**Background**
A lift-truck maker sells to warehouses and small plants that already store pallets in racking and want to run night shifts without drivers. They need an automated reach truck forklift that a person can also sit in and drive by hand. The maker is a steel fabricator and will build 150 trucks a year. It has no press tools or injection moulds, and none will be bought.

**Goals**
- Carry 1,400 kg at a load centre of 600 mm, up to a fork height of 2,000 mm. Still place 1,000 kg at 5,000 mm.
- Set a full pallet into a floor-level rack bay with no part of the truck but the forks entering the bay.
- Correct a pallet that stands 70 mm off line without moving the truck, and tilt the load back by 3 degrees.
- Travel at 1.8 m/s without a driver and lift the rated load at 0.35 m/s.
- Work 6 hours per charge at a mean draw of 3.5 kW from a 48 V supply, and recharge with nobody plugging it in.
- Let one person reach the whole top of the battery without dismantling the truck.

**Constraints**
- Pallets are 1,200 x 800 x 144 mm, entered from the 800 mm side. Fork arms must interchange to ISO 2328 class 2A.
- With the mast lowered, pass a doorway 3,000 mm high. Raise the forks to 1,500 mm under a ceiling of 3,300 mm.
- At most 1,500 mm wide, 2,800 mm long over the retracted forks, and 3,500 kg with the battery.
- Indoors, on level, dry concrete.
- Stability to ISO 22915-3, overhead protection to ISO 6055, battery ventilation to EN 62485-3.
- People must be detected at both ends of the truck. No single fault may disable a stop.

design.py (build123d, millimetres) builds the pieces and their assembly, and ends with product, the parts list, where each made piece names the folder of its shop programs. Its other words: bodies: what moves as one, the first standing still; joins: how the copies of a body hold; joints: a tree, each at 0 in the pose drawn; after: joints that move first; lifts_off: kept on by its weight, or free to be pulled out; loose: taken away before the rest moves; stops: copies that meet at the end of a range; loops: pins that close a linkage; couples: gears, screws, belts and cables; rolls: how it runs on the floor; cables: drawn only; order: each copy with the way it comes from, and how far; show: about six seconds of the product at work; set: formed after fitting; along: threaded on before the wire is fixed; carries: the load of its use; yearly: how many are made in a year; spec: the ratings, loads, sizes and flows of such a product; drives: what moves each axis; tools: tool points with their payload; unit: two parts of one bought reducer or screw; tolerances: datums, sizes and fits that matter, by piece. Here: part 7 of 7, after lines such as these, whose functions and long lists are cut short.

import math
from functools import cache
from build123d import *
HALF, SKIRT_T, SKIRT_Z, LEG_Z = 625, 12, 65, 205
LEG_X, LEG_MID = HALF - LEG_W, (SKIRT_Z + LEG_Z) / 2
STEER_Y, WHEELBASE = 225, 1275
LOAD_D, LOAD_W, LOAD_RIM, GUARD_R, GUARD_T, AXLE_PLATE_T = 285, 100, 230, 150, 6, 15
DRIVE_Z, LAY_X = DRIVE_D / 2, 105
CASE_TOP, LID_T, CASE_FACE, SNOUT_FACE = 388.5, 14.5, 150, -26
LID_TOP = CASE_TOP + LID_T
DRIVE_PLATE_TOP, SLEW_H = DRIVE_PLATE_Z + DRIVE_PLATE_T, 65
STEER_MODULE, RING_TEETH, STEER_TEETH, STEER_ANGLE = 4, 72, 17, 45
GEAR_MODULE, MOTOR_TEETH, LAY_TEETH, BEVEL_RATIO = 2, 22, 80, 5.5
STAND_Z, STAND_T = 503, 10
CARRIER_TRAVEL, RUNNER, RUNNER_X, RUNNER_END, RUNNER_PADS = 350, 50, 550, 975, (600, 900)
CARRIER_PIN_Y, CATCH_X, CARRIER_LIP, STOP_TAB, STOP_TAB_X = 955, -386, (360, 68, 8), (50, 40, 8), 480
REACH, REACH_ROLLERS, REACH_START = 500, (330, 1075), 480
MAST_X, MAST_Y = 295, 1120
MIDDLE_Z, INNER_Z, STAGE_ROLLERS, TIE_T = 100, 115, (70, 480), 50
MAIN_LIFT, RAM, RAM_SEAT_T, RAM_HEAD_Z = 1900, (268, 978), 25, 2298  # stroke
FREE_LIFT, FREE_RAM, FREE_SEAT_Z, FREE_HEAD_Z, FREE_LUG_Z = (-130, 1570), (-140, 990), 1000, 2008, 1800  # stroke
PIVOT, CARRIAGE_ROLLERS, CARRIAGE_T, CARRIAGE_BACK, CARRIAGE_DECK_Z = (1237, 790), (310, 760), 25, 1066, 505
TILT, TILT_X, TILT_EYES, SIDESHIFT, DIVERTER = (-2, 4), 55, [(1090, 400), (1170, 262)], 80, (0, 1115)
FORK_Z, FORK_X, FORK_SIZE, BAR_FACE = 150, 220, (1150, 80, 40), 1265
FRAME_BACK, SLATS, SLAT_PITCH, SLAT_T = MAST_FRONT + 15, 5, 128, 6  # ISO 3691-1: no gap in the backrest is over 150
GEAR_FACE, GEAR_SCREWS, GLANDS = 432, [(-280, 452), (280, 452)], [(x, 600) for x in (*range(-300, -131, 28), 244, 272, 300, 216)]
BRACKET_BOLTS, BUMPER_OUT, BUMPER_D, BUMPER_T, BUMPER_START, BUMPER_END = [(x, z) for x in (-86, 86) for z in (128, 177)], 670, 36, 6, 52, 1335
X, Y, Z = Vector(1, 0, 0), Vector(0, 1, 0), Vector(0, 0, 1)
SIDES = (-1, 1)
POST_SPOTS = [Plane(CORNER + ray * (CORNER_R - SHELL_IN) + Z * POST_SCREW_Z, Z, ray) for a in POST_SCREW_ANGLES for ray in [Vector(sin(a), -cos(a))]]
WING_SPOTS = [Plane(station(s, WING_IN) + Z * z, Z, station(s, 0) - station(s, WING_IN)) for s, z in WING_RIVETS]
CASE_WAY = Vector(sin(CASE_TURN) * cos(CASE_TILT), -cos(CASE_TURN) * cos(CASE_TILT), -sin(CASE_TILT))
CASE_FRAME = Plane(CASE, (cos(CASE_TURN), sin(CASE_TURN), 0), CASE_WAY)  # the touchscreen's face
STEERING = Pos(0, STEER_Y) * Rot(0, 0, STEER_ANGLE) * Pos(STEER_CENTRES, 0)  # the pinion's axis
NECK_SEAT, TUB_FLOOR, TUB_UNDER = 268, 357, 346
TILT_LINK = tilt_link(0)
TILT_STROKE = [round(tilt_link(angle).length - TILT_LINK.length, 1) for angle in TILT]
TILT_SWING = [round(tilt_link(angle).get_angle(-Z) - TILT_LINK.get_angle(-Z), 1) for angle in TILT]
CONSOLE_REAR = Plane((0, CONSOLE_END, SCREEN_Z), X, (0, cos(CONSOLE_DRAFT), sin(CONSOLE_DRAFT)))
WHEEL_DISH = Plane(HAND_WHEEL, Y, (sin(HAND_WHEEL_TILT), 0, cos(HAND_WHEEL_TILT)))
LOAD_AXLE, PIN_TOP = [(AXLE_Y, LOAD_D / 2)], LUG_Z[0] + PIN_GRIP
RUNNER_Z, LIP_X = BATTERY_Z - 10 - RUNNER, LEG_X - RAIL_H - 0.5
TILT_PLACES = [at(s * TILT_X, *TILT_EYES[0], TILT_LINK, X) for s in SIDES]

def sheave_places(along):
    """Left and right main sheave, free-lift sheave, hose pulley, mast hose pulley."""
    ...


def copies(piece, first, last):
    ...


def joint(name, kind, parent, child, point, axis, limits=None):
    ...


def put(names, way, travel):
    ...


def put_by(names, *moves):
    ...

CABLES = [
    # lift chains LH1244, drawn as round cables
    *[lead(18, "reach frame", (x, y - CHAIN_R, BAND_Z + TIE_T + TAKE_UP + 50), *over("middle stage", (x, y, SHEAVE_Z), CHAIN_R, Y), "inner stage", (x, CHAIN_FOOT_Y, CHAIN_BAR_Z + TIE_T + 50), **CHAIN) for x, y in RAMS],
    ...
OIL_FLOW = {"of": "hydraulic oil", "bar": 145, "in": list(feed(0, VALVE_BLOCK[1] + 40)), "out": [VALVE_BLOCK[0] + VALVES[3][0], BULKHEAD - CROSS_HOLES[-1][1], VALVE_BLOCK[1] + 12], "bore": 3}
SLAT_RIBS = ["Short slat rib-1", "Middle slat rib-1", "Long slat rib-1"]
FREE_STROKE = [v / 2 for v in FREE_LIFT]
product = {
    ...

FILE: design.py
    # Hand wheel, pedals, joysticks, buttons, seat slides, fork latches and ball mounts move or are set as sold; each is drawn as one fixed piece
    # The controller centres the sideshift before it lets a load down between the legs; the ranges are each axis's own
    "joints": [
        joint("steer", "hinge", "chassis", "drive unit", (0, STEER_Y, DRIVE_PLATE_TOP + 15), Z, (-90, 90)),
        joint("steering pinion", "hinge", "chassis", "steering pinion", STEERING.position + Z * (STAND_Z + STAND_T), Z),
        joint("drive", "hinge", "drive unit", "drive wheel", (0, STEER_Y, DRIVE_Z), X),
        joint("layshaft", "hinge", "drive unit", "layshaft", (LAY_X, STEER_Y, TUB_FLOOR - 8), Z),
        joint("traction rotor", "hinge", "drive unit", "traction rotor", (0, STEER_Y, LID_TOP + 10), Z),
        joint("left wheel", "hinge", "chassis", "left wheel", (-HALF + LOAD_W / 2, *LOAD_AXLE[0]), X),
        joint("right wheel", "hinge", "chassis", "right wheel", (HALF - LOAD_W / 2, *LOAD_AXLE[0]), X),
        joint("reach", "slide", "chassis", "reach frame", (0, sum(REACH_ROLLERS) / 2, LEG_MID), Y, (0, REACH)),
        joint("main lift", "slide", "reach frame", "middle stage", (0, MAST_Y, MIDDLE_Z + sum(STAGE_ROLLERS) / 2), Z, (0, MAIN_LIFT)),
        joint("inner lift", "slide", "middle stage", "inner stage", (0, MAST_Y, INNER_Z + sum(STAGE_ROLLERS) / 2), Z, (0, MAIN_LIFT)),
        joint("free lift", "slide", "inner stage", "carriage", (0, MAST_Y, sum(CARRIAGE_ROLLERS) / 2), Z, FREE_LIFT),
        joint("free-lift ram", "slide", "inner stage", "crosshead", (*FREE_RAM, FREE_LUG_Z), Z, FREE_STROKE),
        joint("tilt", "hinge", "carriage", "tilt frame", (0, *PIVOT), X, TILT),
        *[joint(f"{hand} tilt eye", "hinge", "carriage", f"{hand} tilt barrel", p.position, X, TILT_SWING) for hand, p in zip(("left", "right"), TILT_PLACES)],
        joint("tilt ram", "slide", "left tilt barrel", "left tilt rod", TILT_PLACES[0].position + TILT_LINK / 2, TILT_LINK.normalized(), TILT_STROKE),
        joint("second tilt ram", "slide", "right tilt barrel", "right tilt rod", TILT_PLACES[1].position + TILT_LINK / 2, TILT_LINK.normalized(), TILT_STROKE),
        joint("sideshift", "slide", "tilt frame", "fork frame", (0, *PIVOT), X, (-SIDESHIFT, SIDESHIFT)),
        # The battery is changed and watered with the carrier drawn out by the reach frame, clear of the console and the roof
        {**joint("carrier lock", "slide", "battery carrier", "carrier pin", (-RUNNER_X, CARRIER_PIN_Y, RUNNER_Z + RUNNER / 2), Z, (0, 110)), "loose": True},
        {**joint("battery carrier", "slide", "chassis", "battery carrier", (0, sum(RUNNER_PADS) / 2, LEG_Z), Y, (0, CARRIER_TRAVEL)), "after": {"carrier lock": 110, "reach": REACH}, "lifts_off": True},
        *[joint(name, "hinge", parent, name, p.position, p.z_axis.direction) for name, parent, p in zip(("left sheave", "right sheave", "free-lift sheave", "hose pulley", "mast pulley"), ["middle stage"] * 2 + ["crosshead"] * 2 + ["middle stage"], sheave_places(0))],
    ],
    "couples": [
        {"follows": "steering pinion", "drive": "steer", "ratio": -RING_TEETH / STEER_TEETH, "between": ["Steering pinion-1", "Ring gear-1"]},
        {"follows": "layshaft", "drive": "drive", "ratio": -BEVEL_RATIO, "between": ["Bevel pinion-1", "Crown wheel-1"], "unit": True},
        {"follows": "traction rotor", "drive": "layshaft", "ratio": -LAY_TEETH / MOTOR_TEETH, "between": ["Motor pinion-1", "Helical wheel-1"]},
        {"follows": "inner lift", "drive": "main lift", "ratio": 1, "cable": True},
        {"follows": "free lift", "drive": "free-lift ram", "ratio": 2, "cable": True},
    ],
    "loops": [{"between": [f"{hand} tilt rod", "tilt frame"], "at": [s * TILT_X, *TILT_EYES[1]], "axis": list(X)} for hand, s in zip(("left", "right"), SIDES)],
    "stops": [
        *[{"joint": "steer", "at": s * 90, "between": ["Gear lid-1", f"Steering stop screw-{k}"]} for k, s in enumerate(SIDES, 1)],
        {"joint": "reach", "at": 0, "between": ["Reach rod-1", "Reach cylinder-1"]},
        {"joint": "reach", "at": REACH, "between": ["Reach rod-1", "Reach cylinder-1"]},
        *[{"joint": "main lift", "at": v, "between": ["Main lift rod-1", "Main lift cylinder-1"]} for v in (0, MAIN_LIFT)],
        *[{"joint": "free-lift ram", "at": v, "between": ["Free-lift rod-1", "Free-lift cylinder-1"]} for v in FREE_STROKE],
        *[{"joint": "sideshift", "at": s * SIDESHIFT, "between": ["Sideshift rod-1", "Sideshift cylinder-1"]} for s in SIDES],
        *[{"joint": name, "at": v, "between": [f"Tilt rod-{k}", f"Tilt cylinder-{k}"]} for k, name in enumerate(("tilt ram", "second tilt ram"), 1) for v in TILT_STROKE],
        {"joint": "battery carrier", "at": 0, "between": ["Carrier runner-1", "Bulkhead-1"]},
        {"joint": "battery carrier", "at": CARRIER_TRAVEL, "between": ["Carrier runner-1", "Stop tab-5"]},
    ],
    # Lift, tilt and sideshift forces are piston area times 130 bar (rated) and the relief valve's 145 bar (peak); the chains double both lifts' travel and speed.
    # The pump motor's torque limit holds the reach below what its cylinder could give. A cylinder's "brake" is its load-holding check.
    # Main lift and tilt have two cylinders each, piped together; one is named, with the force of both
    "drives": [
        {"joint": "drive", "by": ["Traction stator-1", "Traction rotor-1"], "rated": 360, "peak": 900, "speed": 668, "brake": True},
        {"joint": "steer", "by": ["Steering motor-1", "Steering motor shaft-1"], "rated": 300, "peak": 500, "speed": 70},
        {"joint": "reach", "by": ["Reach cylinder-1", "Reach rod-1"], "rated": 12000, "peak": 15000, "speed": 150, "brake": True},
        {"joint": "main lift", "by": ["Main lift cylinder-1", "Main lift rod-1"], "rated": 41000, "peak": 46000, "speed": 200, "brake": True},
        {"joint": "free-lift ram", "by": ["Free-lift cylinder-1", "Free-lift rod-1"], "rated": 43000, "peak": 48000, "speed": 200, "brake": True},
        {"joint": "tilt ram", "by": ["Tilt cylinder-1", "Tilt rod-1"], "rated": 41000, "peak": 46000, "speed": 18, "brake": True},
        {"joint": "sideshift", "by": ["Sideshift cylinder-1", "Sideshift rod-1"], "rated": 9600, "peak": 10700, "speed": 100, "brake": True},
    ],
    # 1,400 kg holds to a fork height of 2,200, and 1,150 kg at full height: with the mast reached out they keep 6.2% and 5.5% against tipping,
    # of which the mast's bending and play take 1; ISO 22915-3 asks 4.
    # Both forks share the load; it is stated at the load centre on one of them
    "tools": [{"on": "Fork-2", "at": [FORK_X, BAR_FACE + FORK_SIZE[2] + 600, FORK_Z + FORK_SIZE[2]], "payload_kg": 1400}],
    "rolls": {"along": [0, 1, 0], "wheels": [["drive", "Drive tyre-1"], ["left wheel", "Load tyre-1"], ["right wheel", "Load tyre-2"]], "driven_by": "drive"},
    "carries": [{"on": ["Fork-1", "Fork-2"], "newtons": 13730}, {"on": ["Seat cushion-1"], "newtons": 1000}, {"on": ["Floor mat-1"], "newtons": 1000}],
    # The bearing seats are drawn at the middle of their bands: N7 in the housings, m5 on the shaft.
    "tolerances": {
        "Gear case": {"general": "ISO 2768-mK", "features": [{"at": [LAY_X, 0, 300], "d": 47, "size": "JS7", "ra": 0.8}, {"at": [SNOUT_FACE + 22, 0, DRIVE_Z], "d": 75, "size": "JS7", "ra": 0.8}]},
        "Wheel shaft": {"general": "ISO 2768-mK", "features": [{"at": [0, 0, 0], "d": 45, "size": "js6", "ra": 0.8}]},
        "Load hub": {"general": "ISO 2768-mK", "features": [{"at": [0, 0, z], "d": 80, "size": "JS7", "ra": 1.6} for z in (22, 75)]},
        "Side cover": {"general": "ISO 2768-mK", "features": [{"at": [0, 0, 10], "d": 62, "size": "JS7", "ra": 1.6}]},
        "together": [["Gear case", "Gear lid"]],
    },
    "cables": CABLES,
    "order": [
        # chassis weldment
        {"put": ["Skirt-1"]},
        {"group": "left leg", "steps": [
            {"put": ["Leg tube-1"]},
            put(["Leg cap-1"], -Y, 20),
        ]},
        put(["@left leg"], Y, 60),
        {"group": "right leg", "steps": [
            {"put": ["Leg tube-2"]},
            put(["Leg cap-2"], -Y, 20),
        ]},
        put(["@right leg"], Y, 60),
        put(["Reach channel-1"], X, 60),
        put(["Reach channel-2"], -X, 60),
        put(["Axle plate-1"], -X, 60),
        put(["Axle plate-2"], X, 60),
        put(["Stub axle-1"], -X, 60),
        put(["Stub axle-2"], X, 60),
        put(["Wheel guard-1"], -X, 140),
        put(["Wheel guard-2"], X, 140),
        put(["Reach anchor-1", "Reach anchor-2"], Y, 100),
        put(["Left shell-1"], Z, 300),
        put(["Right shell-1"], Z, 300),
        put(["Bulkhead-1"], Y, 100),
        put(["Bay wall-1", "Bay wall-2"], Z, 300),
        put_by(["Counterweight-1"], -X * 10, -Z * 300),
        put(["Energy chain shelf-1"], -Z, 240),
        put(["Tank shelf-1"], Z, 950),
        put(["Pump deck-1"], Z, 800),
        put(["Drive bearer-1", "Drive bearer-2"], Z, 750),
        put([*copies("Floor tab", 1, 4)], Z, 700),
        put(["Stop tab-5", "Stop tab-6"], Z, 100),
        put(["Left post-1"], Z, 700),
        put(["Right post-1"], Z, 700),
        put(["Post liner-1", "Post liner-2"], Z, 1700),
        put(["Wing stay-1"], Z, 1500),
        put(["Console bearer-1"], Y, 60),
        put(["Plug bracket-1"], -Z, 100),
        put(["Roof beam-1"], Z, 120),
        put(["Roof hoop-1"], Z, 150),
        put(["Roof grille-1"], Z, 100),
        put(copies("Roof rib", 1, 2), -Z, 80),
        put(["Cross rib-1"], -Z, 80),
        put(SLAT_RIBS, -Z, 80),
        put([*copies("Leg grommet", 1, 4)], Z, 30),
        # load wheels
        put(["Drum brake-1"], -X, 120),
        put(["Drum brake-2"], X, 120),
        put([*copies("Brake bolt, thread lock", 1, 4)], -X, 30),
        put([*copies("Brake bolt, thread lock", 5, 8)], X, 30),
        {"group": "left load wheel", "steps": [
            {"put": ["Load hub-1"]},
            put(["Load tyre-1"], -X, 110),
            put(["Wheel bearing inner ring-1", "Wheel bearing outer ring-1"], X, 70),
            put(["Wheel spacer-1"], -X, 50),
            put(["Wheel bearing inner ring-2", "Wheel bearing outer ring-2"], -X, 50),
        ]},
        put(["@left load wheel"], -X, 130),
        {"group": "right load wheel", "steps": [
            {"put": ["Load hub-2"]},
            put(["Load tyre-2"], X, 110),
            put(["Wheel bearing inner ring-3", "Wheel bearing outer ring-3"], -X, 70),
            put(["Wheel spacer-2"], X, 50),
            put(["Wheel bearing inner ring-4", "Wheel bearing outer ring-4"], X, 50),
        ]},
        put(["@right load wheel"], X, 130),
        put(["End washer-1"], -X, 30),
        put(["End washer-2"], X, 30),
        put(["End bolt, thread lock-1"], -X, 40),
        put(["End bolt, thread lock-2"], X, 40),
        put(["Hub cap-1"], -X, 30),
        put(["Hub cap-2"], X, 30),
        # reach cylinder, power electronics and hydraulics
        put_by(["Sensor lead edge guard-1", "Battery lead edge guard-1", "Binnacle edge guard-1"], -Y * 60, Z * 1100),
        put(["Reach cylinder-1", "Reach rod-1"], Y, 800),
        put_by(["Pin-1"], Z * 70, Vector(60, 150, 0), -Z * 300),
        put(["End washer-4"], -Z, 40),
        put(["End bolt, thread lock-4"], -Z, 40),
        put_by(["Horn-1"], -Y * 12, -X * 55, Z * 1100),
        put_by(["Power module-1", "Power module-2"], -Y * 100, Z * 1100),
        put_by([*copies("Module screw", 1, 8)], -Y * 120, Z * 1100),
        put_by(["Main contactor-1", "Truck controller-1", "Steering controller-1"], -Y * 100, Z * 1100),
        put_by([*copies("Controller screw", 1, 6)], -Y * 120, Z * 1100),
        put_by(["Bay fan-1"], -Y * 40, Z * 600),
        put_by([*copies("Fan screw, thread lock", 1, 4)], -Y * 40, Z * 600),
        put(["Reach sensor-1", "Carrier sensor-1", "Battery buffer-1", "Battery buffer-2"], Y, 400),
        put_by(["Safety box-1"], -Y * 45, Z * 1100),
        put_by([*copies("Unit screw, thread lock", 1, 2)], -Y * 50, Z * 1100),
        put(["Mast-in switch-1"], Y, 400),
        put([*copies("Unit screw, thread lock", 3, 4)], Y, 400),
        put(["Carrier lock sensor-1"], -Z, 120),
        put([*copies("Lock sensor screw, thread lock", 1, 2)], -Z, 30),
        put(["Energy chain end-1"], -Z, 200),
        put([*copies("Energy chain screw, thread lock", 1, 2)], -Z, 200),
        {"group": "oil tank", "steps": [
            {"put": ["Oil tank-1"]},
            put(["Weld socket-1", "Weld socket-2"], Z, 20),
            put(["Suction socket-1"], -Y, 20),
            put(["Suction spigot-1"], -Y, 160),
            put(["Oil filter-1"], Z, 400),
            put(["Filler cap-1"], Z, 40),
        ]},
        put(["@oil tank"], Z, 1100),
        put(["Tank strap-1"], Z, 800),
        put_by(["Strap screw, thread lock-1", "Strap screw, thread lock-2"], -Y * 20, Z * 800),
        put_by(["Fuse box-1", "Lowering valve-1"], -Y * 10, Z * 600),
        put_by([*copies("Unit screw, thread lock", 5, 6)], -Y * 45, Z * 600),
        {"group": "valve block", "steps": [
            {"put": ["Valve block-1"]},
            put(["Gallery plug-1", "Gallery plug-2"], -X, 20),
            put(["Gallery plug-3", "Gallery plug-4"], X, 20),
            put([*copies("Cross hole plug", 1, 8)], Z, 20),
            put(["Large coupling-1", *copies("Small coupling", 1, 4)], -Z, 20),
            put(["Large coupling-2", "Large coupling-3", "Load pressure sensor-1"], Z, 20),
        ]},
        put_by(["@valve block"], -Y * 20, Z * 900),
        put_by(["Valve block screw-1", "Valve block screw-2"], -Y * 110, Z * 900),
        put([*copies("Pump mount", 1, 3)], Z, 30),
        put(["Pump unit-1"], Z, 900),
        put([*copies("Pump nut", 1, 3)], Z, 1000),
        {"group": "suction hose", "steps": [
            {"put": ["Suction hose-1"]},
            put(["Hose clamp-1", "Hose clamp-2"], X, 30),
        ]},
        put_by(["@suction hose"], -X * 37, -Z * 70, X * 68, -Z * 300),
        # drive unit
        {"group": "drive unit", "steps": [
            {"put": ["Gear case-1"]},
            {"group": "layshaft", "steps": [
                {"put": ["Bevel pinion-1"]},
                put(["Pinion shim-1"], Z, 130),
                put(["Layshaft bearing inner ring-1", "Layshaft bearing outer ring-1"], Z, 130),
                put(["Layshaft spacer-1"], Z, 120),
                put(["Layshaft bearing inner ring-2", "Layshaft bearing outer ring-2"], Z, 60),
            ]},
            put(["@layshaft"], Z, 170),
            put(["Circlip 47-1"], Z, 50),
            put(["Preload ring-1"], Z, 50),
            put_by(["Layshaft key-1"], X * 20, Z * 40),
            put(["Helical wheel-1"], Z, 40),
            put(["Circlip 25-1"], Z, 10),
            put(["Axle bearing inner ring-1", "Axle bearing outer ring-1"], -X, 50),
            put(["Shaft seal-1"], -X, 30),
            put(["Wheel shaft-1"], -X, 210),
            put(["Mesh shim-1"], X, 120),
            put_by(["Crown wheel key-1"], Y * 5.5, X * 120),
            put(["Crown wheel-1"], X, 120),
            put(["Preload shim-1"], X, 30),
            put(["Side cover-1"], X, 50),
            put(["Oil drain plug-1"], X, 30),
            put([*copies("Side cover screw", 1, 6)], X, 30),
            put(["Cover bearing inner ring-1", "Cover bearing outer ring-1"], X, 50),
            put(["End washer-3"], X, 40),
            put(["End bolt, thread lock-3"], X, 50),
            put(["Sealing cap-1"], X, 20),
            {"group": "traction motor", "steps": [
                {"put": ["Gear lid-1"]},
                put(["Oil filler plug-1"], Z, 20),
                put(["Traction stator-1", "Traction rotor-1"], Z, 60),
                put([*copies("Motor bolt", 1, 4)], -Z, 40),
                put(["Motor pinion-1"], -Z, 40),
                put(["Circlip 20-1"], -Z, 10),
                put(["Parking brake-1"], Z, 30),
                put([*copies("Parking brake screw", 1, 3)], Z, 70),
            ]},
            put_by(["@traction motor"], -X * 7, Z * 60),
            put(["Lid dowel-1", "Lid dowel-2"], Z, 30),
            put([*copies("Lobe screw, thread lock", 1, 5)], Z, 30),
            put(["Drive plate-1"], Z, 400),
            put(["Steering stop screw-1", "Steering stop screw-2"], -Z, 30),
            put(["Slewing outer ring-1", "Slewing inner ring-1"], Z, 400),
            put([*copies("Slewing outer bolt", 1, 8)], Z, 60),
            put(["Ring gear-1"], Z, 330),
            put([*copies("Case bolt", 1, 6), "Lid bolt-1", "Lid bolt-2"], Z, 130),
            {"group": "drive wheel", "steps": [
                {"put": ["Drive hub-1"]},
                put(["Drive tyre-1"], -X, 150),
            ]},
            put(["@drive wheel"], -X, 150),
            put([*copies("Wheel bolt", 1, 5)], -X, 40),
            put([*copies("Stand spacer", 1, 3)], Z, 30),
            {"group": "steering gear", "steps": [
                {"put": ["Steering stand-1"]},
                put(["Steering motor-1", "Steering motor shaft-1"], Z, 60),
                put([*copies("Gearmotor screw", 1, 4)], -Z, 30),
                put(["Steering pinion-1"], -Z, 40),
                put(["Circlip 25-2"], -Z, 10),
            ]},
            put(["@steering gear"], Z, 60),
            put([*copies("Stand bolt", 1, 3)], Z, 110),
        ]},
        put(["@drive unit"], Z, 1130),
        put([*copies("Drive plate bolt", 1, 6)], Z, 950),
        put_by(["Relief valve-1"], -Y * 40, X * 40, Z * 850),
        put_by(["Lift valve-1", "Solenoid valve-1", "Solenoid valve-2"], -Y * 75, Z * 850),
        # cab
        put(["Pillar stud-1"], Z, 30),
        put(["Seat pillar-1"], Z, 900),
        put(["Seat plate-1"], Z, 100),
        put([*copies("Seat plate bolt, thread lock", 1, 3)], -Y, 30),
        put(["Pillar screw-1"], Z, 30),
        put(["Floor plate-1"], Z, 700),
        put([*copies("Floor screw, thread lock", 1, 4)], Z, 900),
        put(["Floor mat-1"], Z, 700),
        put(["Liner tape-1", "Liner tape-2"], X, 100),
        put(["Footwell liner-1"], X, 100),
        put(["Accelerator pedal-1", "Brake pedal-1", "Dead-man pedal-1"], Z, 900),
        put([*copies("Pedal screw, thread lock", 1, 4)], Z, 900),
        put([*copies("Unit screw, thread lock", 7, 8)], Z, 900),
        {"group": "console", "steps": [
            {"put": ["Console-1"]},
            put(["Joystick-1", "Joystick-2", "Emergency isolator-1", "Driver display-1"], Z, 40),
            put([*copies("Panel nut", 4, 6), "Isolator contact block-1"], -Z, 40),
            put(["Rating plate-1"], -Y, 20),
            put(["Seat lead gland-1"], -Z, 200),
            put(["Seat lead gland nut-1"], Z, 25),
            put(["Smoked screen-1"], Y, 60),
            put(["Screen bolt-1", "Screen bolt-2"], CONSOLE_REAR.z_dir, 25),
            put_by(["Screen nut-1", "Screen nut-2"], -CONSOLE_REAR.z_dir * 20, -Z * 150),
        ]},
        put(["@console"], Z, 200),
        put_by([*copies("Console sleeve", 1, 3)], -Y * 20, Z * 300),
        put_by([*copies("Console screw", 1, 3)], -Y * 30, Z * 300),
        put([*copies("Console sleeve", 4, 6)], Y, 20),
        put([*copies("Console screw", 4, 6)], Y, 30),
        put(["Screen sleeve-1", "Screen sleeve-2"], X, 10),
        put(["Screen screw-1", "Screen screw-2"], X, 20),
        {"group": "binnacle", "steps": [
            {"put": ["Binnacle-1"]},
            put([*copies("Binnacle rivet nut", 1, 3)], Y, 20),
            {"group": "steering bracket", "steps": [
                {"put": ["Steering bracket-1"]},
                put([*copies("Bracket spacer", 1, 3)], Y, 20),
            ]},
            put(["@steering bracket"], Y, 200),
            put(["Hand wheel-1"], WHEEL_DISH.z_dir, 70),
            put([*copies("Hand wheel screw, thread lock", 1, 3)], WHEEL_DISH.z_dir, 70),
        ]},
        put_by(["@binnacle"], -Y * 8, X * 100, Z * 450),
        put([*copies("Steering bracket bolt, thread lock", 1, 3), *copies("Binnacle screw", 1, 2)], Y, 400),
        put_by(["Binnacle screw-3"], Y * 25, -Z * 30, Y * 375),
        put_by(["Service socket-1"], -Y * 30, Z * 300),
        put(["Footwell cap-1"], -Y, 20),
        {"group": "motor cover", "steps": [
            {"put": ["Motor cover-1"]},
            put(["Hatch rivet nut-1", "Hatch rivet nut-2"], Z, 20),
            put(["Cover wing-1"], -Y, 160),
        ]},
        put_by(["@motor cover"], Z * 850, -X * 130, -Y * 800),
        put_by(["Service hatch-1"], Z * 20, -Y * 10, Z * 600),
        put(["Hatch screw-1", "Hatch screw-2"], Z, 600),
        put(["Trim rivet-1"], WING_SPOTS[0].z_dir, 20),
        put(["Trim rivet-2"], WING_SPOTS[1].z_dir, 20),
        put([*copies("Seat sleeve", 1, 4)], Z, 450),
        put(["Seat frame-1"], Z, 200),
        put_by([*copies("Seat bolt, thread lock", 1, 4)], Z * 48, -X * 60, Z * 450),
        put_by(["Seat cushion-1"], Z * 22, -X * 60, Z * 450),
        put(["Battery socket-1", "Battery plug-1"], Z, 300),
        put([*copies("Socket screw, thread lock", 1, 2)], Z, 300),
        {"group": "battery carrier", "steps": [
            {"put": ["Battery deck-1"]},
            put(["Battery guide-1"], -X, 30),
            put(["Battery guide-2"], X, 30),
            put([*copies("Carrier runner", 1, 2), *copies("Carrier lip", 1, 2), "Coupling bar-1"], -Z, 80),
            put([*copies("Stop tab", 1, 4)], Z, 80),
            put([*copies("Slide pad", 3, 6)], -Z, 30),
            put(["Battery-1"], Z, 100),
            put(["Battery lock screw-1"], -X, 30),
            put(["Battery lock screw-2"], X, 30),
        ]},
        put_by(["@battery carrier"], Y * (CARRIER_TRAVEL - 2), Z * 200, Y * 500),
        put(["Carrier lock pin-1"], Z, 110),
        # reach frame
        {"group": "reach frame", "steps": [
            {"put": ["Reach base-1"]},
            put(["Mast cheek-1", "Mast cheek-2"], Z, 100),
            put([*copies("Reach rib", 1, 4)], Z, 130),
            put(["Reach beam-1"], -X, 50),
            put(["Reach beam-2"], X, 50),
            put(["Roller stub-1", "Roller stub-2"], -X, 30),
            put(["Roller stub-3", "Roller stub-4"], X, 30),
            put(["Reach lug-1", "Reach lug-2"], -X, 100),
            put(["Cheek tie-1"], Z, 200),
            put(["Carrier catch-1", "Energy chain end-2"], Z, 120),
            put([*copies("Energy chain screw, thread lock", 3, 4)], Z, 120),
            put(["Guide roller-1", "Guide roller-2"], -X, 40),
            put(["Guide roller-3", "Guide roller-4"], X, 40),
        ]},
        put(["@reach frame"], Y, 1500),
        put(["Reach stop screw-1", "Reach stop screw-2"], Z, 60),
        put(["Pin-2"], Z, 70),
        put(["End washer-5"], -Z, 40),
        put(["End bolt, thread lock-5"], -Z, 50),
        # mast
        {"group": "mast", "steps": [
            {"put": ["Ram seat-1"]},
            put(["Outer rail-1", "Outer rail-2"], Y, 60),
            put(["Mast foot pad-1"], -X, 50),
            put(["Mast foot pad-2"], X, 50),
            put(["Mast band-1"], -Y, 200),
            put(["Rubbing pad-1", "Rubbing pad-2"], X, 20),
            put(["Rubbing pad-3", "Rubbing pad-4"], -X, 20),
            put(["Ram steady-1", "Ram steady-2"], Z, 30),
            {"group": "left chain adjuster", "steps": [
                {"put": ["Main chain adjuster-1"]},
                put(["Adjuster lock nut-1"], -Z, 90),
            ]},
            put(["@left chain adjuster"], Z, 90),
            {"group": "right chain adjuster", "steps": [
                {"put": ["Main chain adjuster-2"]},
                put(["Adjuster lock nut-2"], -Z, 90),
            ]},
            put(["@right chain adjuster"], Z, 90),
            put(["Adjuster nut-1", "Adjuster nut-2"], -Z, 40),
            put(["Height sensor-1"], Z, 30),
            put(["Main lift cylinder-1", "Main lift cylinder-2", "Main lift rod-1", "Main lift rod-2"], Z, 2200),
            {"group": "moving stages", "steps": [
                {"put": ["Middle foot tie-1"]},
                put(["Middle rail-1", "Middle rail-2"], Y, 60),
                put(["Roller stub-5", "Roller stub-6"], -X, 30),
                put(["Roller stub-7", "Roller stub-8"], X, 30),
                put(["Middle head tie-1"], -Y, 60),
                put([*copies("Head cheek", 1, 4)], -Z, 60),
                put(["Head block-1", "Head block-2"], -Z, 40),
                put(["Pulley hanger-1"], -Y, 120),
                put(["Rubbing pad-5", "Rubbing pad-6"], X, 20),
                put(["Rubbing pad-7", "Rubbing pad-8"], -X, 20),
                put(["Guide roller-5", "Guide roller-6"], -X, 40),
                put(["Guide roller-7", "Guide roller-8"], X, 40),
                {"group": "left sheave", "steps": [
                    {"put": ["Chain sheave-1"]},
                    put(["Sheave bearing inner ring-1", "Sheave bearing outer ring-1"], X, 50),
                    put(["Sheave spacer-1"], X, 20),
                    put(["Sheave spacer-2"], -X, 20),
                ]},
                put(["@left sheave"], -Y, 130),
                put(["Pin-3"], X, 70),

                {"group": "inner stage", "steps": [
                    {"put": ["Inner foot tie-1"]},
                    put(["Inner rail-1", "Inner rail-2"], Y, 60),
                    put(["Roller stub-9", "Roller stub-10"], -X, 30),
                    put(["Roller stub-11", "Roller stub-12"], X, 30),
                    put(["Inner head tie-1"], -Y, 60),
                    put(["Free-lift seat-1"], -Y, 60),
                    put(["Seat gusset-1"], -X, 60),
                    put(["Cylinder bracket-1", "Guide strip-1"], -Y, 40),
                    put(["Guide roller-9", "Guide roller-10"], -X, 40),
                    put(["Guide roller-11", "Guide roller-12"], X, 40),
                    put_by(["Free-lift cylinder-1", "Free-lift rod-1"], Z * 30, -Y * 120),
                    put(["Cylinder lug screw-1", "Cylinder lug screw-2"], -Y, 30),
                    {"group": "crosshead", "steps": [
                        {"put": ["Head block-3"]},
                        put(["Crosshead cheek-1"], -Y, 30),
                        put(["Guide cheek-1"], Y, 30),
                        {"group": "free-lift sheave", "steps": [
                            {"put": ["Chain sheave-3"]},
                            put(["Sheave bearing inner ring-3", "Sheave bearing outer ring-3"], Y, 50),
                            put(["Sheave spacer-5"], Y, 20),
                            put(["Sheave spacer-6"], -Y, 20),
                        ]},
                        put(["@free-lift sheave"], Z, 130),
                        {"group": "hose pulley", "steps": [
                            {"put": ["Hose pulley-1"]},
                            put(["Sheave bearing inner ring-4", "Sheave bearing outer ring-4"], Y, 50),
                            put(["Sheave spacer-7"], Y, 20),
                            put(["Sheave spacer-8"], -Y, 20),
                        ]},
                        put(["@hose pulley"], Z, 180),
                        put(["Pin-4", "Pin-5"], Y, 70),
                        put(["End washer-8", "End washer-9"], -Y, 20),
                        put(["End bolt, thread lock-8", "End bolt, thread lock-9"], -Y, 30),
                    ]},
                    put_by(["@crosshead"], Z * 30, -Y * 120),
                    put_by(["Guide shoe-1"], -X * 80, Y * 200),
                    put([*copies("Guide shoe screw, thread lock", 1, 2)], -Y, 200),
                ]},
                put(["@inner stage"], Z, 2480),
                {"group": "right sheave", "steps": [
                    {"put": ["Chain sheave-2"]},
                    put(["Sheave bearing inner ring-2", "Sheave bearing outer ring-2"], -X, 50),
                    put(["Sheave spacer-3"], -X, 20),
                    put(["Sheave spacer-4"], X, 20),
                ]},
                put(["@right sheave"], -Y, 130),
                put_by(["Pin-6"], -X * 62, -Y * 200),
                {"group": "mast pulley", "steps": [
                    {"put": ["Mast pulley-1"]},
                    put(["Sheave bearing inner ring-5", "Sheave bearing outer ring-5"], -X, 60),
                    put(["Pulley spacer-1"], -X, 30),
                    put(["Pulley pin-1"], X, 70),
                ]},
                put(["@mast pulley"], -Y, 220),
                put(["Pulley bolt, thread lock-1"], -X, 40),
                put(["End washer-6"], -X, 20),
                put(["End washer-7"], X, 20),
                put(["End bolt, thread lock-6"], -X, 30),
                put(["End bolt, thread lock-7"], X, 30),
                put(["Chain bar-1"], -Y, 100),
                put([*copies("Chain bar bolt", 1, 4)], Z, 90),
            ]},
            put(["@moving stages"], Z, 2480),
            {"group": "carriage", "steps": [
                {"put": ["Carriage deck-1"]},
                put(["Carriage side-1"], -X, 50),
                put(["Carriage side-2"], X, 50),
                put(["Carriage ram plate-1", "Carriage tie-1"], -Y, 80),
                put([*copies("Tilt lug", 1, 4)], -Y, 60),
                put(["Roller stub-13", "Roller stub-14"], -X, 30),
                put(["Roller stub-15", "Roller stub-16"], X, 30),
                put(["Guide roller-13", "Guide roller-14"], -X, 40),
                put(["Guide roller-15", "Guide roller-16"], X, 40),
                put(["Tilt bush-1"], -X, 40),
                put(["Tilt bush-2"], X, 40),
                put(["Diverter valve-1"], Z, 30),
                {"group": "tilt frame", "steps": [
                    {"put": ["Pad bar-1"]},
                    put(["Tilt arm-1"], -X, 40),
                    put(["Tilt arm-2"], X, 40),
                    put(["Slide pad-1", "Slide pad-2"], Y, 20),
                    put([*copies("Tilt lug", 5, 8)], -Y, 20),
                ]},
                put(["@tilt frame"], Y, 150),
                put(["Sideshift cylinder-1", "Sideshift rod-1"], X, 560),
                put(["Tilt arm set screw-1", "Tilt arm set screw-2"], Z, 30),
                put(["Tilt cylinder-1", "Tilt cylinder-2", "Tilt rod-1", "Tilt rod-2"], TILT_LINK.cross(X).normalized(), 200),
                put_by(["Tilt pin-1", "Tilt pin-2"], X * 52, -Y * 200),
                put_by(["Tilt pin-3", "Tilt pin-4"], -X * 52, -Y * 200),
                put_by(["Tilt pin circlip-1", "Tilt pin circlip-2"], -X * 10, -Y * 200),
                put_by(["Tilt pin circlip-3", "Tilt pin circlip-4"], X * 10, -Y * 200),
            ]},
            put(["@carriage"], Z, 2400),
            put(["Carriage stop screw-1"], X, 30),
            put(["Carriage stop screw-2"], -X, 30),
            put(["Anchor arm-1"], -Y, 250),
            put_by(["Height wire stud-1"], -Z * 20, -Y * 100),
            put([*copies("Anchor arm bolt", 1, 4)], Z, 60),
            put_by(["Chain anchor-1"], Z * 600, -X * 100),
            put_by(["Chain anchor-2"], Z * 600, X * 100),
            put(["Chain anchor-3"], Z, 28),
            {"group": "free-lift chain adjuster", "steps": [
                {"put": ["Free-lift chain adjuster-1"]},
                put(["Adjuster lock nut-3"], -Z, 70),
            ]},
            put_by(["@free-lift chain adjuster"], Z * 70, -Y * 100),
            put_by(["Adjuster nut-3"], -Z * 40, -Y * 100),
            # fork frame
            put(["Frame side-1"], -X, 40),
            put(["Lower fork bar-1", "Upper fork bar-1"], X, 60),
            put([*copies("Fork bar bolt, thread lock", 1, 4)], -X, 45),
            put_by(["Keeper-1"], Z * 30, Y * 150),
            put_by([*copies("Keeper screw, thread lock", 1, 2)], Z * 50, Y * 150),
            put(["Fork-1", "Fork-2"], X, 700),
            put_by(["Fork latch-1", "Fork latch-2"], Z * 56, Y * 200),
            put(["Fork tip sensor-1", "Fork tip sensor-2"], Y, 40),
            put(["Frame side-2"], X, 40),
            put([*copies("Fork bar bolt, thread lock", 5, 8)], X, 45),
            put(["End washer-10"], -X, 20),
            put(["End washer-11"], X, 20),
            put(["End bolt, thread lock-10"], -X, 30),
            put(["End bolt, thread lock-11"], X, 30),
            put(["Pallet sensor-1"], X, 20),
            put(["Pallet sensor-2"], -X, 20),
            {"group": "backrest", "steps": [
                {"put": ["Backrest hoop-1"]},
                put(["Backrest rail-1"], Y, 60),
                put([*copies("Backrest slat", 1, SLATS)], Y, 60),
            ]},
            put(["@backrest"], Y, 80),
            put(["Backrest bolt-1", "Backrest bolt-2"], -X, 35),
            put(["Backrest bolt-3", "Backrest bolt-4"], X, 35),
        ]},
        put(["@mast"], Y, 400),
        *[put_by([f"Mast shim-{k}"], Z * 520, X * 80 * s, Z * 2000) for k, s in enumerate(SIDES, 1)],
        put([*copies("Mast foot bolt", 1, 4)], -X, 50),
        put([*copies("Mast foot bolt", 5, 8)], X, 50),
        # automation kit
        {"group": "roof box", "steps": [
            {"put": ["Roof box shell-1"]},
            put([*copies("Clinch nut M4", 1, 6)], -Y, 20),
            put(["Roof box floor-1"], -Z, 30),
            put(["Roof box top-1"], Z, 30),
            put(["Roof box foot-1", "Roof box foot-2"], -Z, 30),
            {"group": "gear plate", "steps": [
                {"put": ["Gear plate-1"]},
                put([*copies("Board standoff", 1, 4), *copies("Clinch nut M4", 7, 10)], -Y, 20),
                put(["Clinch nut M5-1", "Clinch nut M5-2"], Z, 20),
                put(["Clinch nut M5-3", "Clinch nut M5-4"], -Z, 20),
                put(["DIN rail-1", "DIN rail-2"], Y, 50),
                put([*copies("Rail screw, thread lock", 1, 4)], Y, 20),
                put(["PLC-1", "Safety relay-1", "Radio-1", "Terminal block-1", "Converter-1", "Computer-1"], Y, 40),
                put([*copies("End bracket", 1, 12)], Y, 40),
                put(["Interface board-1"], Y, 40),
                put([*copies("Board screw", 1, 4)], Y, 20),
            ]},
            put(["@gear plate"], Y, 320),
            put(["Gear plate screw, thread lock-1", "Gear plate screw, thread lock-2"], -Z, 20),
            put(["Gear plate screw, thread lock-3", "Gear plate screw, thread lock-4"], Z, 20),
            put_by(["Navigation scanner-1"], -Z * 90, Y * 220),
            put(["Levelling plate-1"], Z, 90),
            put([*copies("Scanner screw", 1, 4)], Z, 25),
            put([*copies("Cable gland", 1, len(GLANDS))], -Z, 25),
            put([*copies("Gland nut", 1, len(GLANDS))], Z, 25),
            put(["Antenna base-1", "Antenna whip-1"], -X, 20),
            put(["Antenna base-2", "Antenna whip-2"], X, 20),
            put_by(["Antenna nut-1"], X * 60, Y * 200),
            put_by(["Antenna nut-2"], -X * 60, Y * 200),
            put(["Roof box door-1"], Y, 30),
            put([*copies("Door screw, thread lock", 1, 6)], Y, 20),
        ]},
        put(["@roof box"], Z, 100),
        put([*copies("Box foot screw", 1, 4)], -Z, 150),
        put_by([*copies("Box foot nut", 1, 4)], Z * 20, Y * 300),
        {"group": "touchscreen", "steps": [
            {"put": ["Screen case back-1"]},
            put(["Clinch nut M4-11", "Clinch nut M4-12"], CASE_FRAME.y_dir, 10),
            put(["Clinch nut M4-13", "Clinch nut M4-14"], -CASE_FRAME.y_dir, 10),
            put(["Screen hanger-1"], -CASE_WAY, 40),
            put(["Hanger flange-1"], Z, 30),
            put(["Case grommet-1"], -CASE_WAY, 10),
            {"group": "screen case", "steps": [
                {"put": ["Screen case-1"]},
                put(["Touch panel-1"], -CASE_WAY, 70),
                put([*copies("Panel screw", 1, 4)], CASE_WAY, 20),
                put(["Stop button plate-3"], CASE_WAY, 20),
                put(["Emergency stop button-3"], CASE_WAY, 40),
                put(["Panel nut-3"], -CASE_WAY, 60),
            ]},
            put(["@screen case"], CASE_WAY, 70),
            put(["Case screw, thread lock-1", "Case screw, thread lock-2"], -CASE_FRAME.y_dir, 20),
            put(["Case screw, thread lock-3", "Case screw, thread lock-4"], CASE_FRAME.y_dir, 20),
        ]},
        put_by(["@touchscreen"], -Z * 70, -X * 400),
        put(["Hanger screw, thread lock-1"], -Z, 150),
        put(["Hanger screw, thread lock-2"], -Z, 150),
        put_by(["Warning lamp stem-1", "Warning lamp case-1", "Warning lamp pane-1"], -Z * 100, -X * 400),
        put_by(["Monitor stem-1", "Monitor case-1", "Monitor pane-1"], -Z * 100, -X * 300),
        put(["Indicator lamp-1"], -Z, 150),
        put(["Stop button plate-1"], -X, 20),
        put(["Stop button plate-2"], X, 20),
        put(["Emergency stop button-1"], -X, 40),
        put(["Emergency stop button-2"], X, 40),
        put(["Panel nut-1"], X, 35),
        put(["Panel nut-2"], -X, 35),
        put(["Key switch-1"], -X, 20),
        put(["Side sensor-1"], X, 20),
        *[put([f"Post screw-{k}"], (-face.z_dir.X, face.z_dir.Y, 0), 20) for k, face in enumerate(POST_SPOTS, 1)],
        put(["Charging plate-1", "Plus contact-1", "Minus contact-1"], -X, 30),
        put([*copies("Charging plate screw", 1, 4)], -X, 30),
        put(["Bumper carrier-1", "Bumper carrier-2"], -Z, 30),
        put([*copies("Bumper screw", 1, 8)], -Z, 25),
        put(["Bumper edge-1"], (-1, -1, 0), 40),
        put(["Bumper edge-2"], (1, -1, 0), 40),
        {"group": "obstacle scanner", "steps": [
            {"put": ["Scanner bracket-1"]},
            put(["Obstacle scanner-1", "Obstacle scanner collar-1"], -Y, 90),
            put(["Obstacle scanner screw, thread lock-1", "Obstacle scanner screw, thread lock-2"], -Z, 20),
        ]},
        put(["@obstacle scanner"], -Y, 60),
        put([*copies("Bracket bolt, thread lock", 1, 4)], -Y, 25),
        put(["Skirt grommet-1"], -Y, 30),
        *[{"group": f"leg scanner {k}", "steps": [
            {"put": [f"Leg scanner bracket-{k}"]},
            put([f"Obstacle scanner-{k + 1}", f"Obstacle scanner collar-{k + 1}"], Y, 90),
            put([*copies("Obstacle scanner screw, thread lock", 2 * k + 1, 2 * k + 2)], -Z, 20),
        ]} for k in (1, 2)],
        put(["@leg scanner 1"], Y, 60),
        put(["@leg scanner 2"], Y, 60),
        put([*copies("Leg bracket screw, thread lock", 1, 4)], Y, 100),
    ],
    "show": [
        {"move": {"steer": 45}, "seconds": 0.6},
        {"move": {"steer": 0}, "seconds": 0.5},
        {"move": {"drive": -240, "free-lift ram": FREE_STROKE[1]}, "seconds": 1.6},
        {"move": {"main lift": MAIN_LIFT / 2, "reach": REACH}, "seconds": 1.6},
        {"move": {"sideshift": SIDESHIFT, "tilt ram": TILT_STROKE[1]}, "seconds": 0.7},
        {"move": {"reach": 0, "sideshift": 0, "main lift": 0}, "seconds": 1.4},
        {"move": {"drive": 0, "free-lift ram": 0, "tilt ram": 0}, "seconds": 1.4},
    ],
    "spec": {"grams": 3100000, "volts": 48, "watts": 3500, "run_hours": 6, "size": [2 * BUMPER_OUT, None, 2720], "flows": [OIL_FLOW]},
}
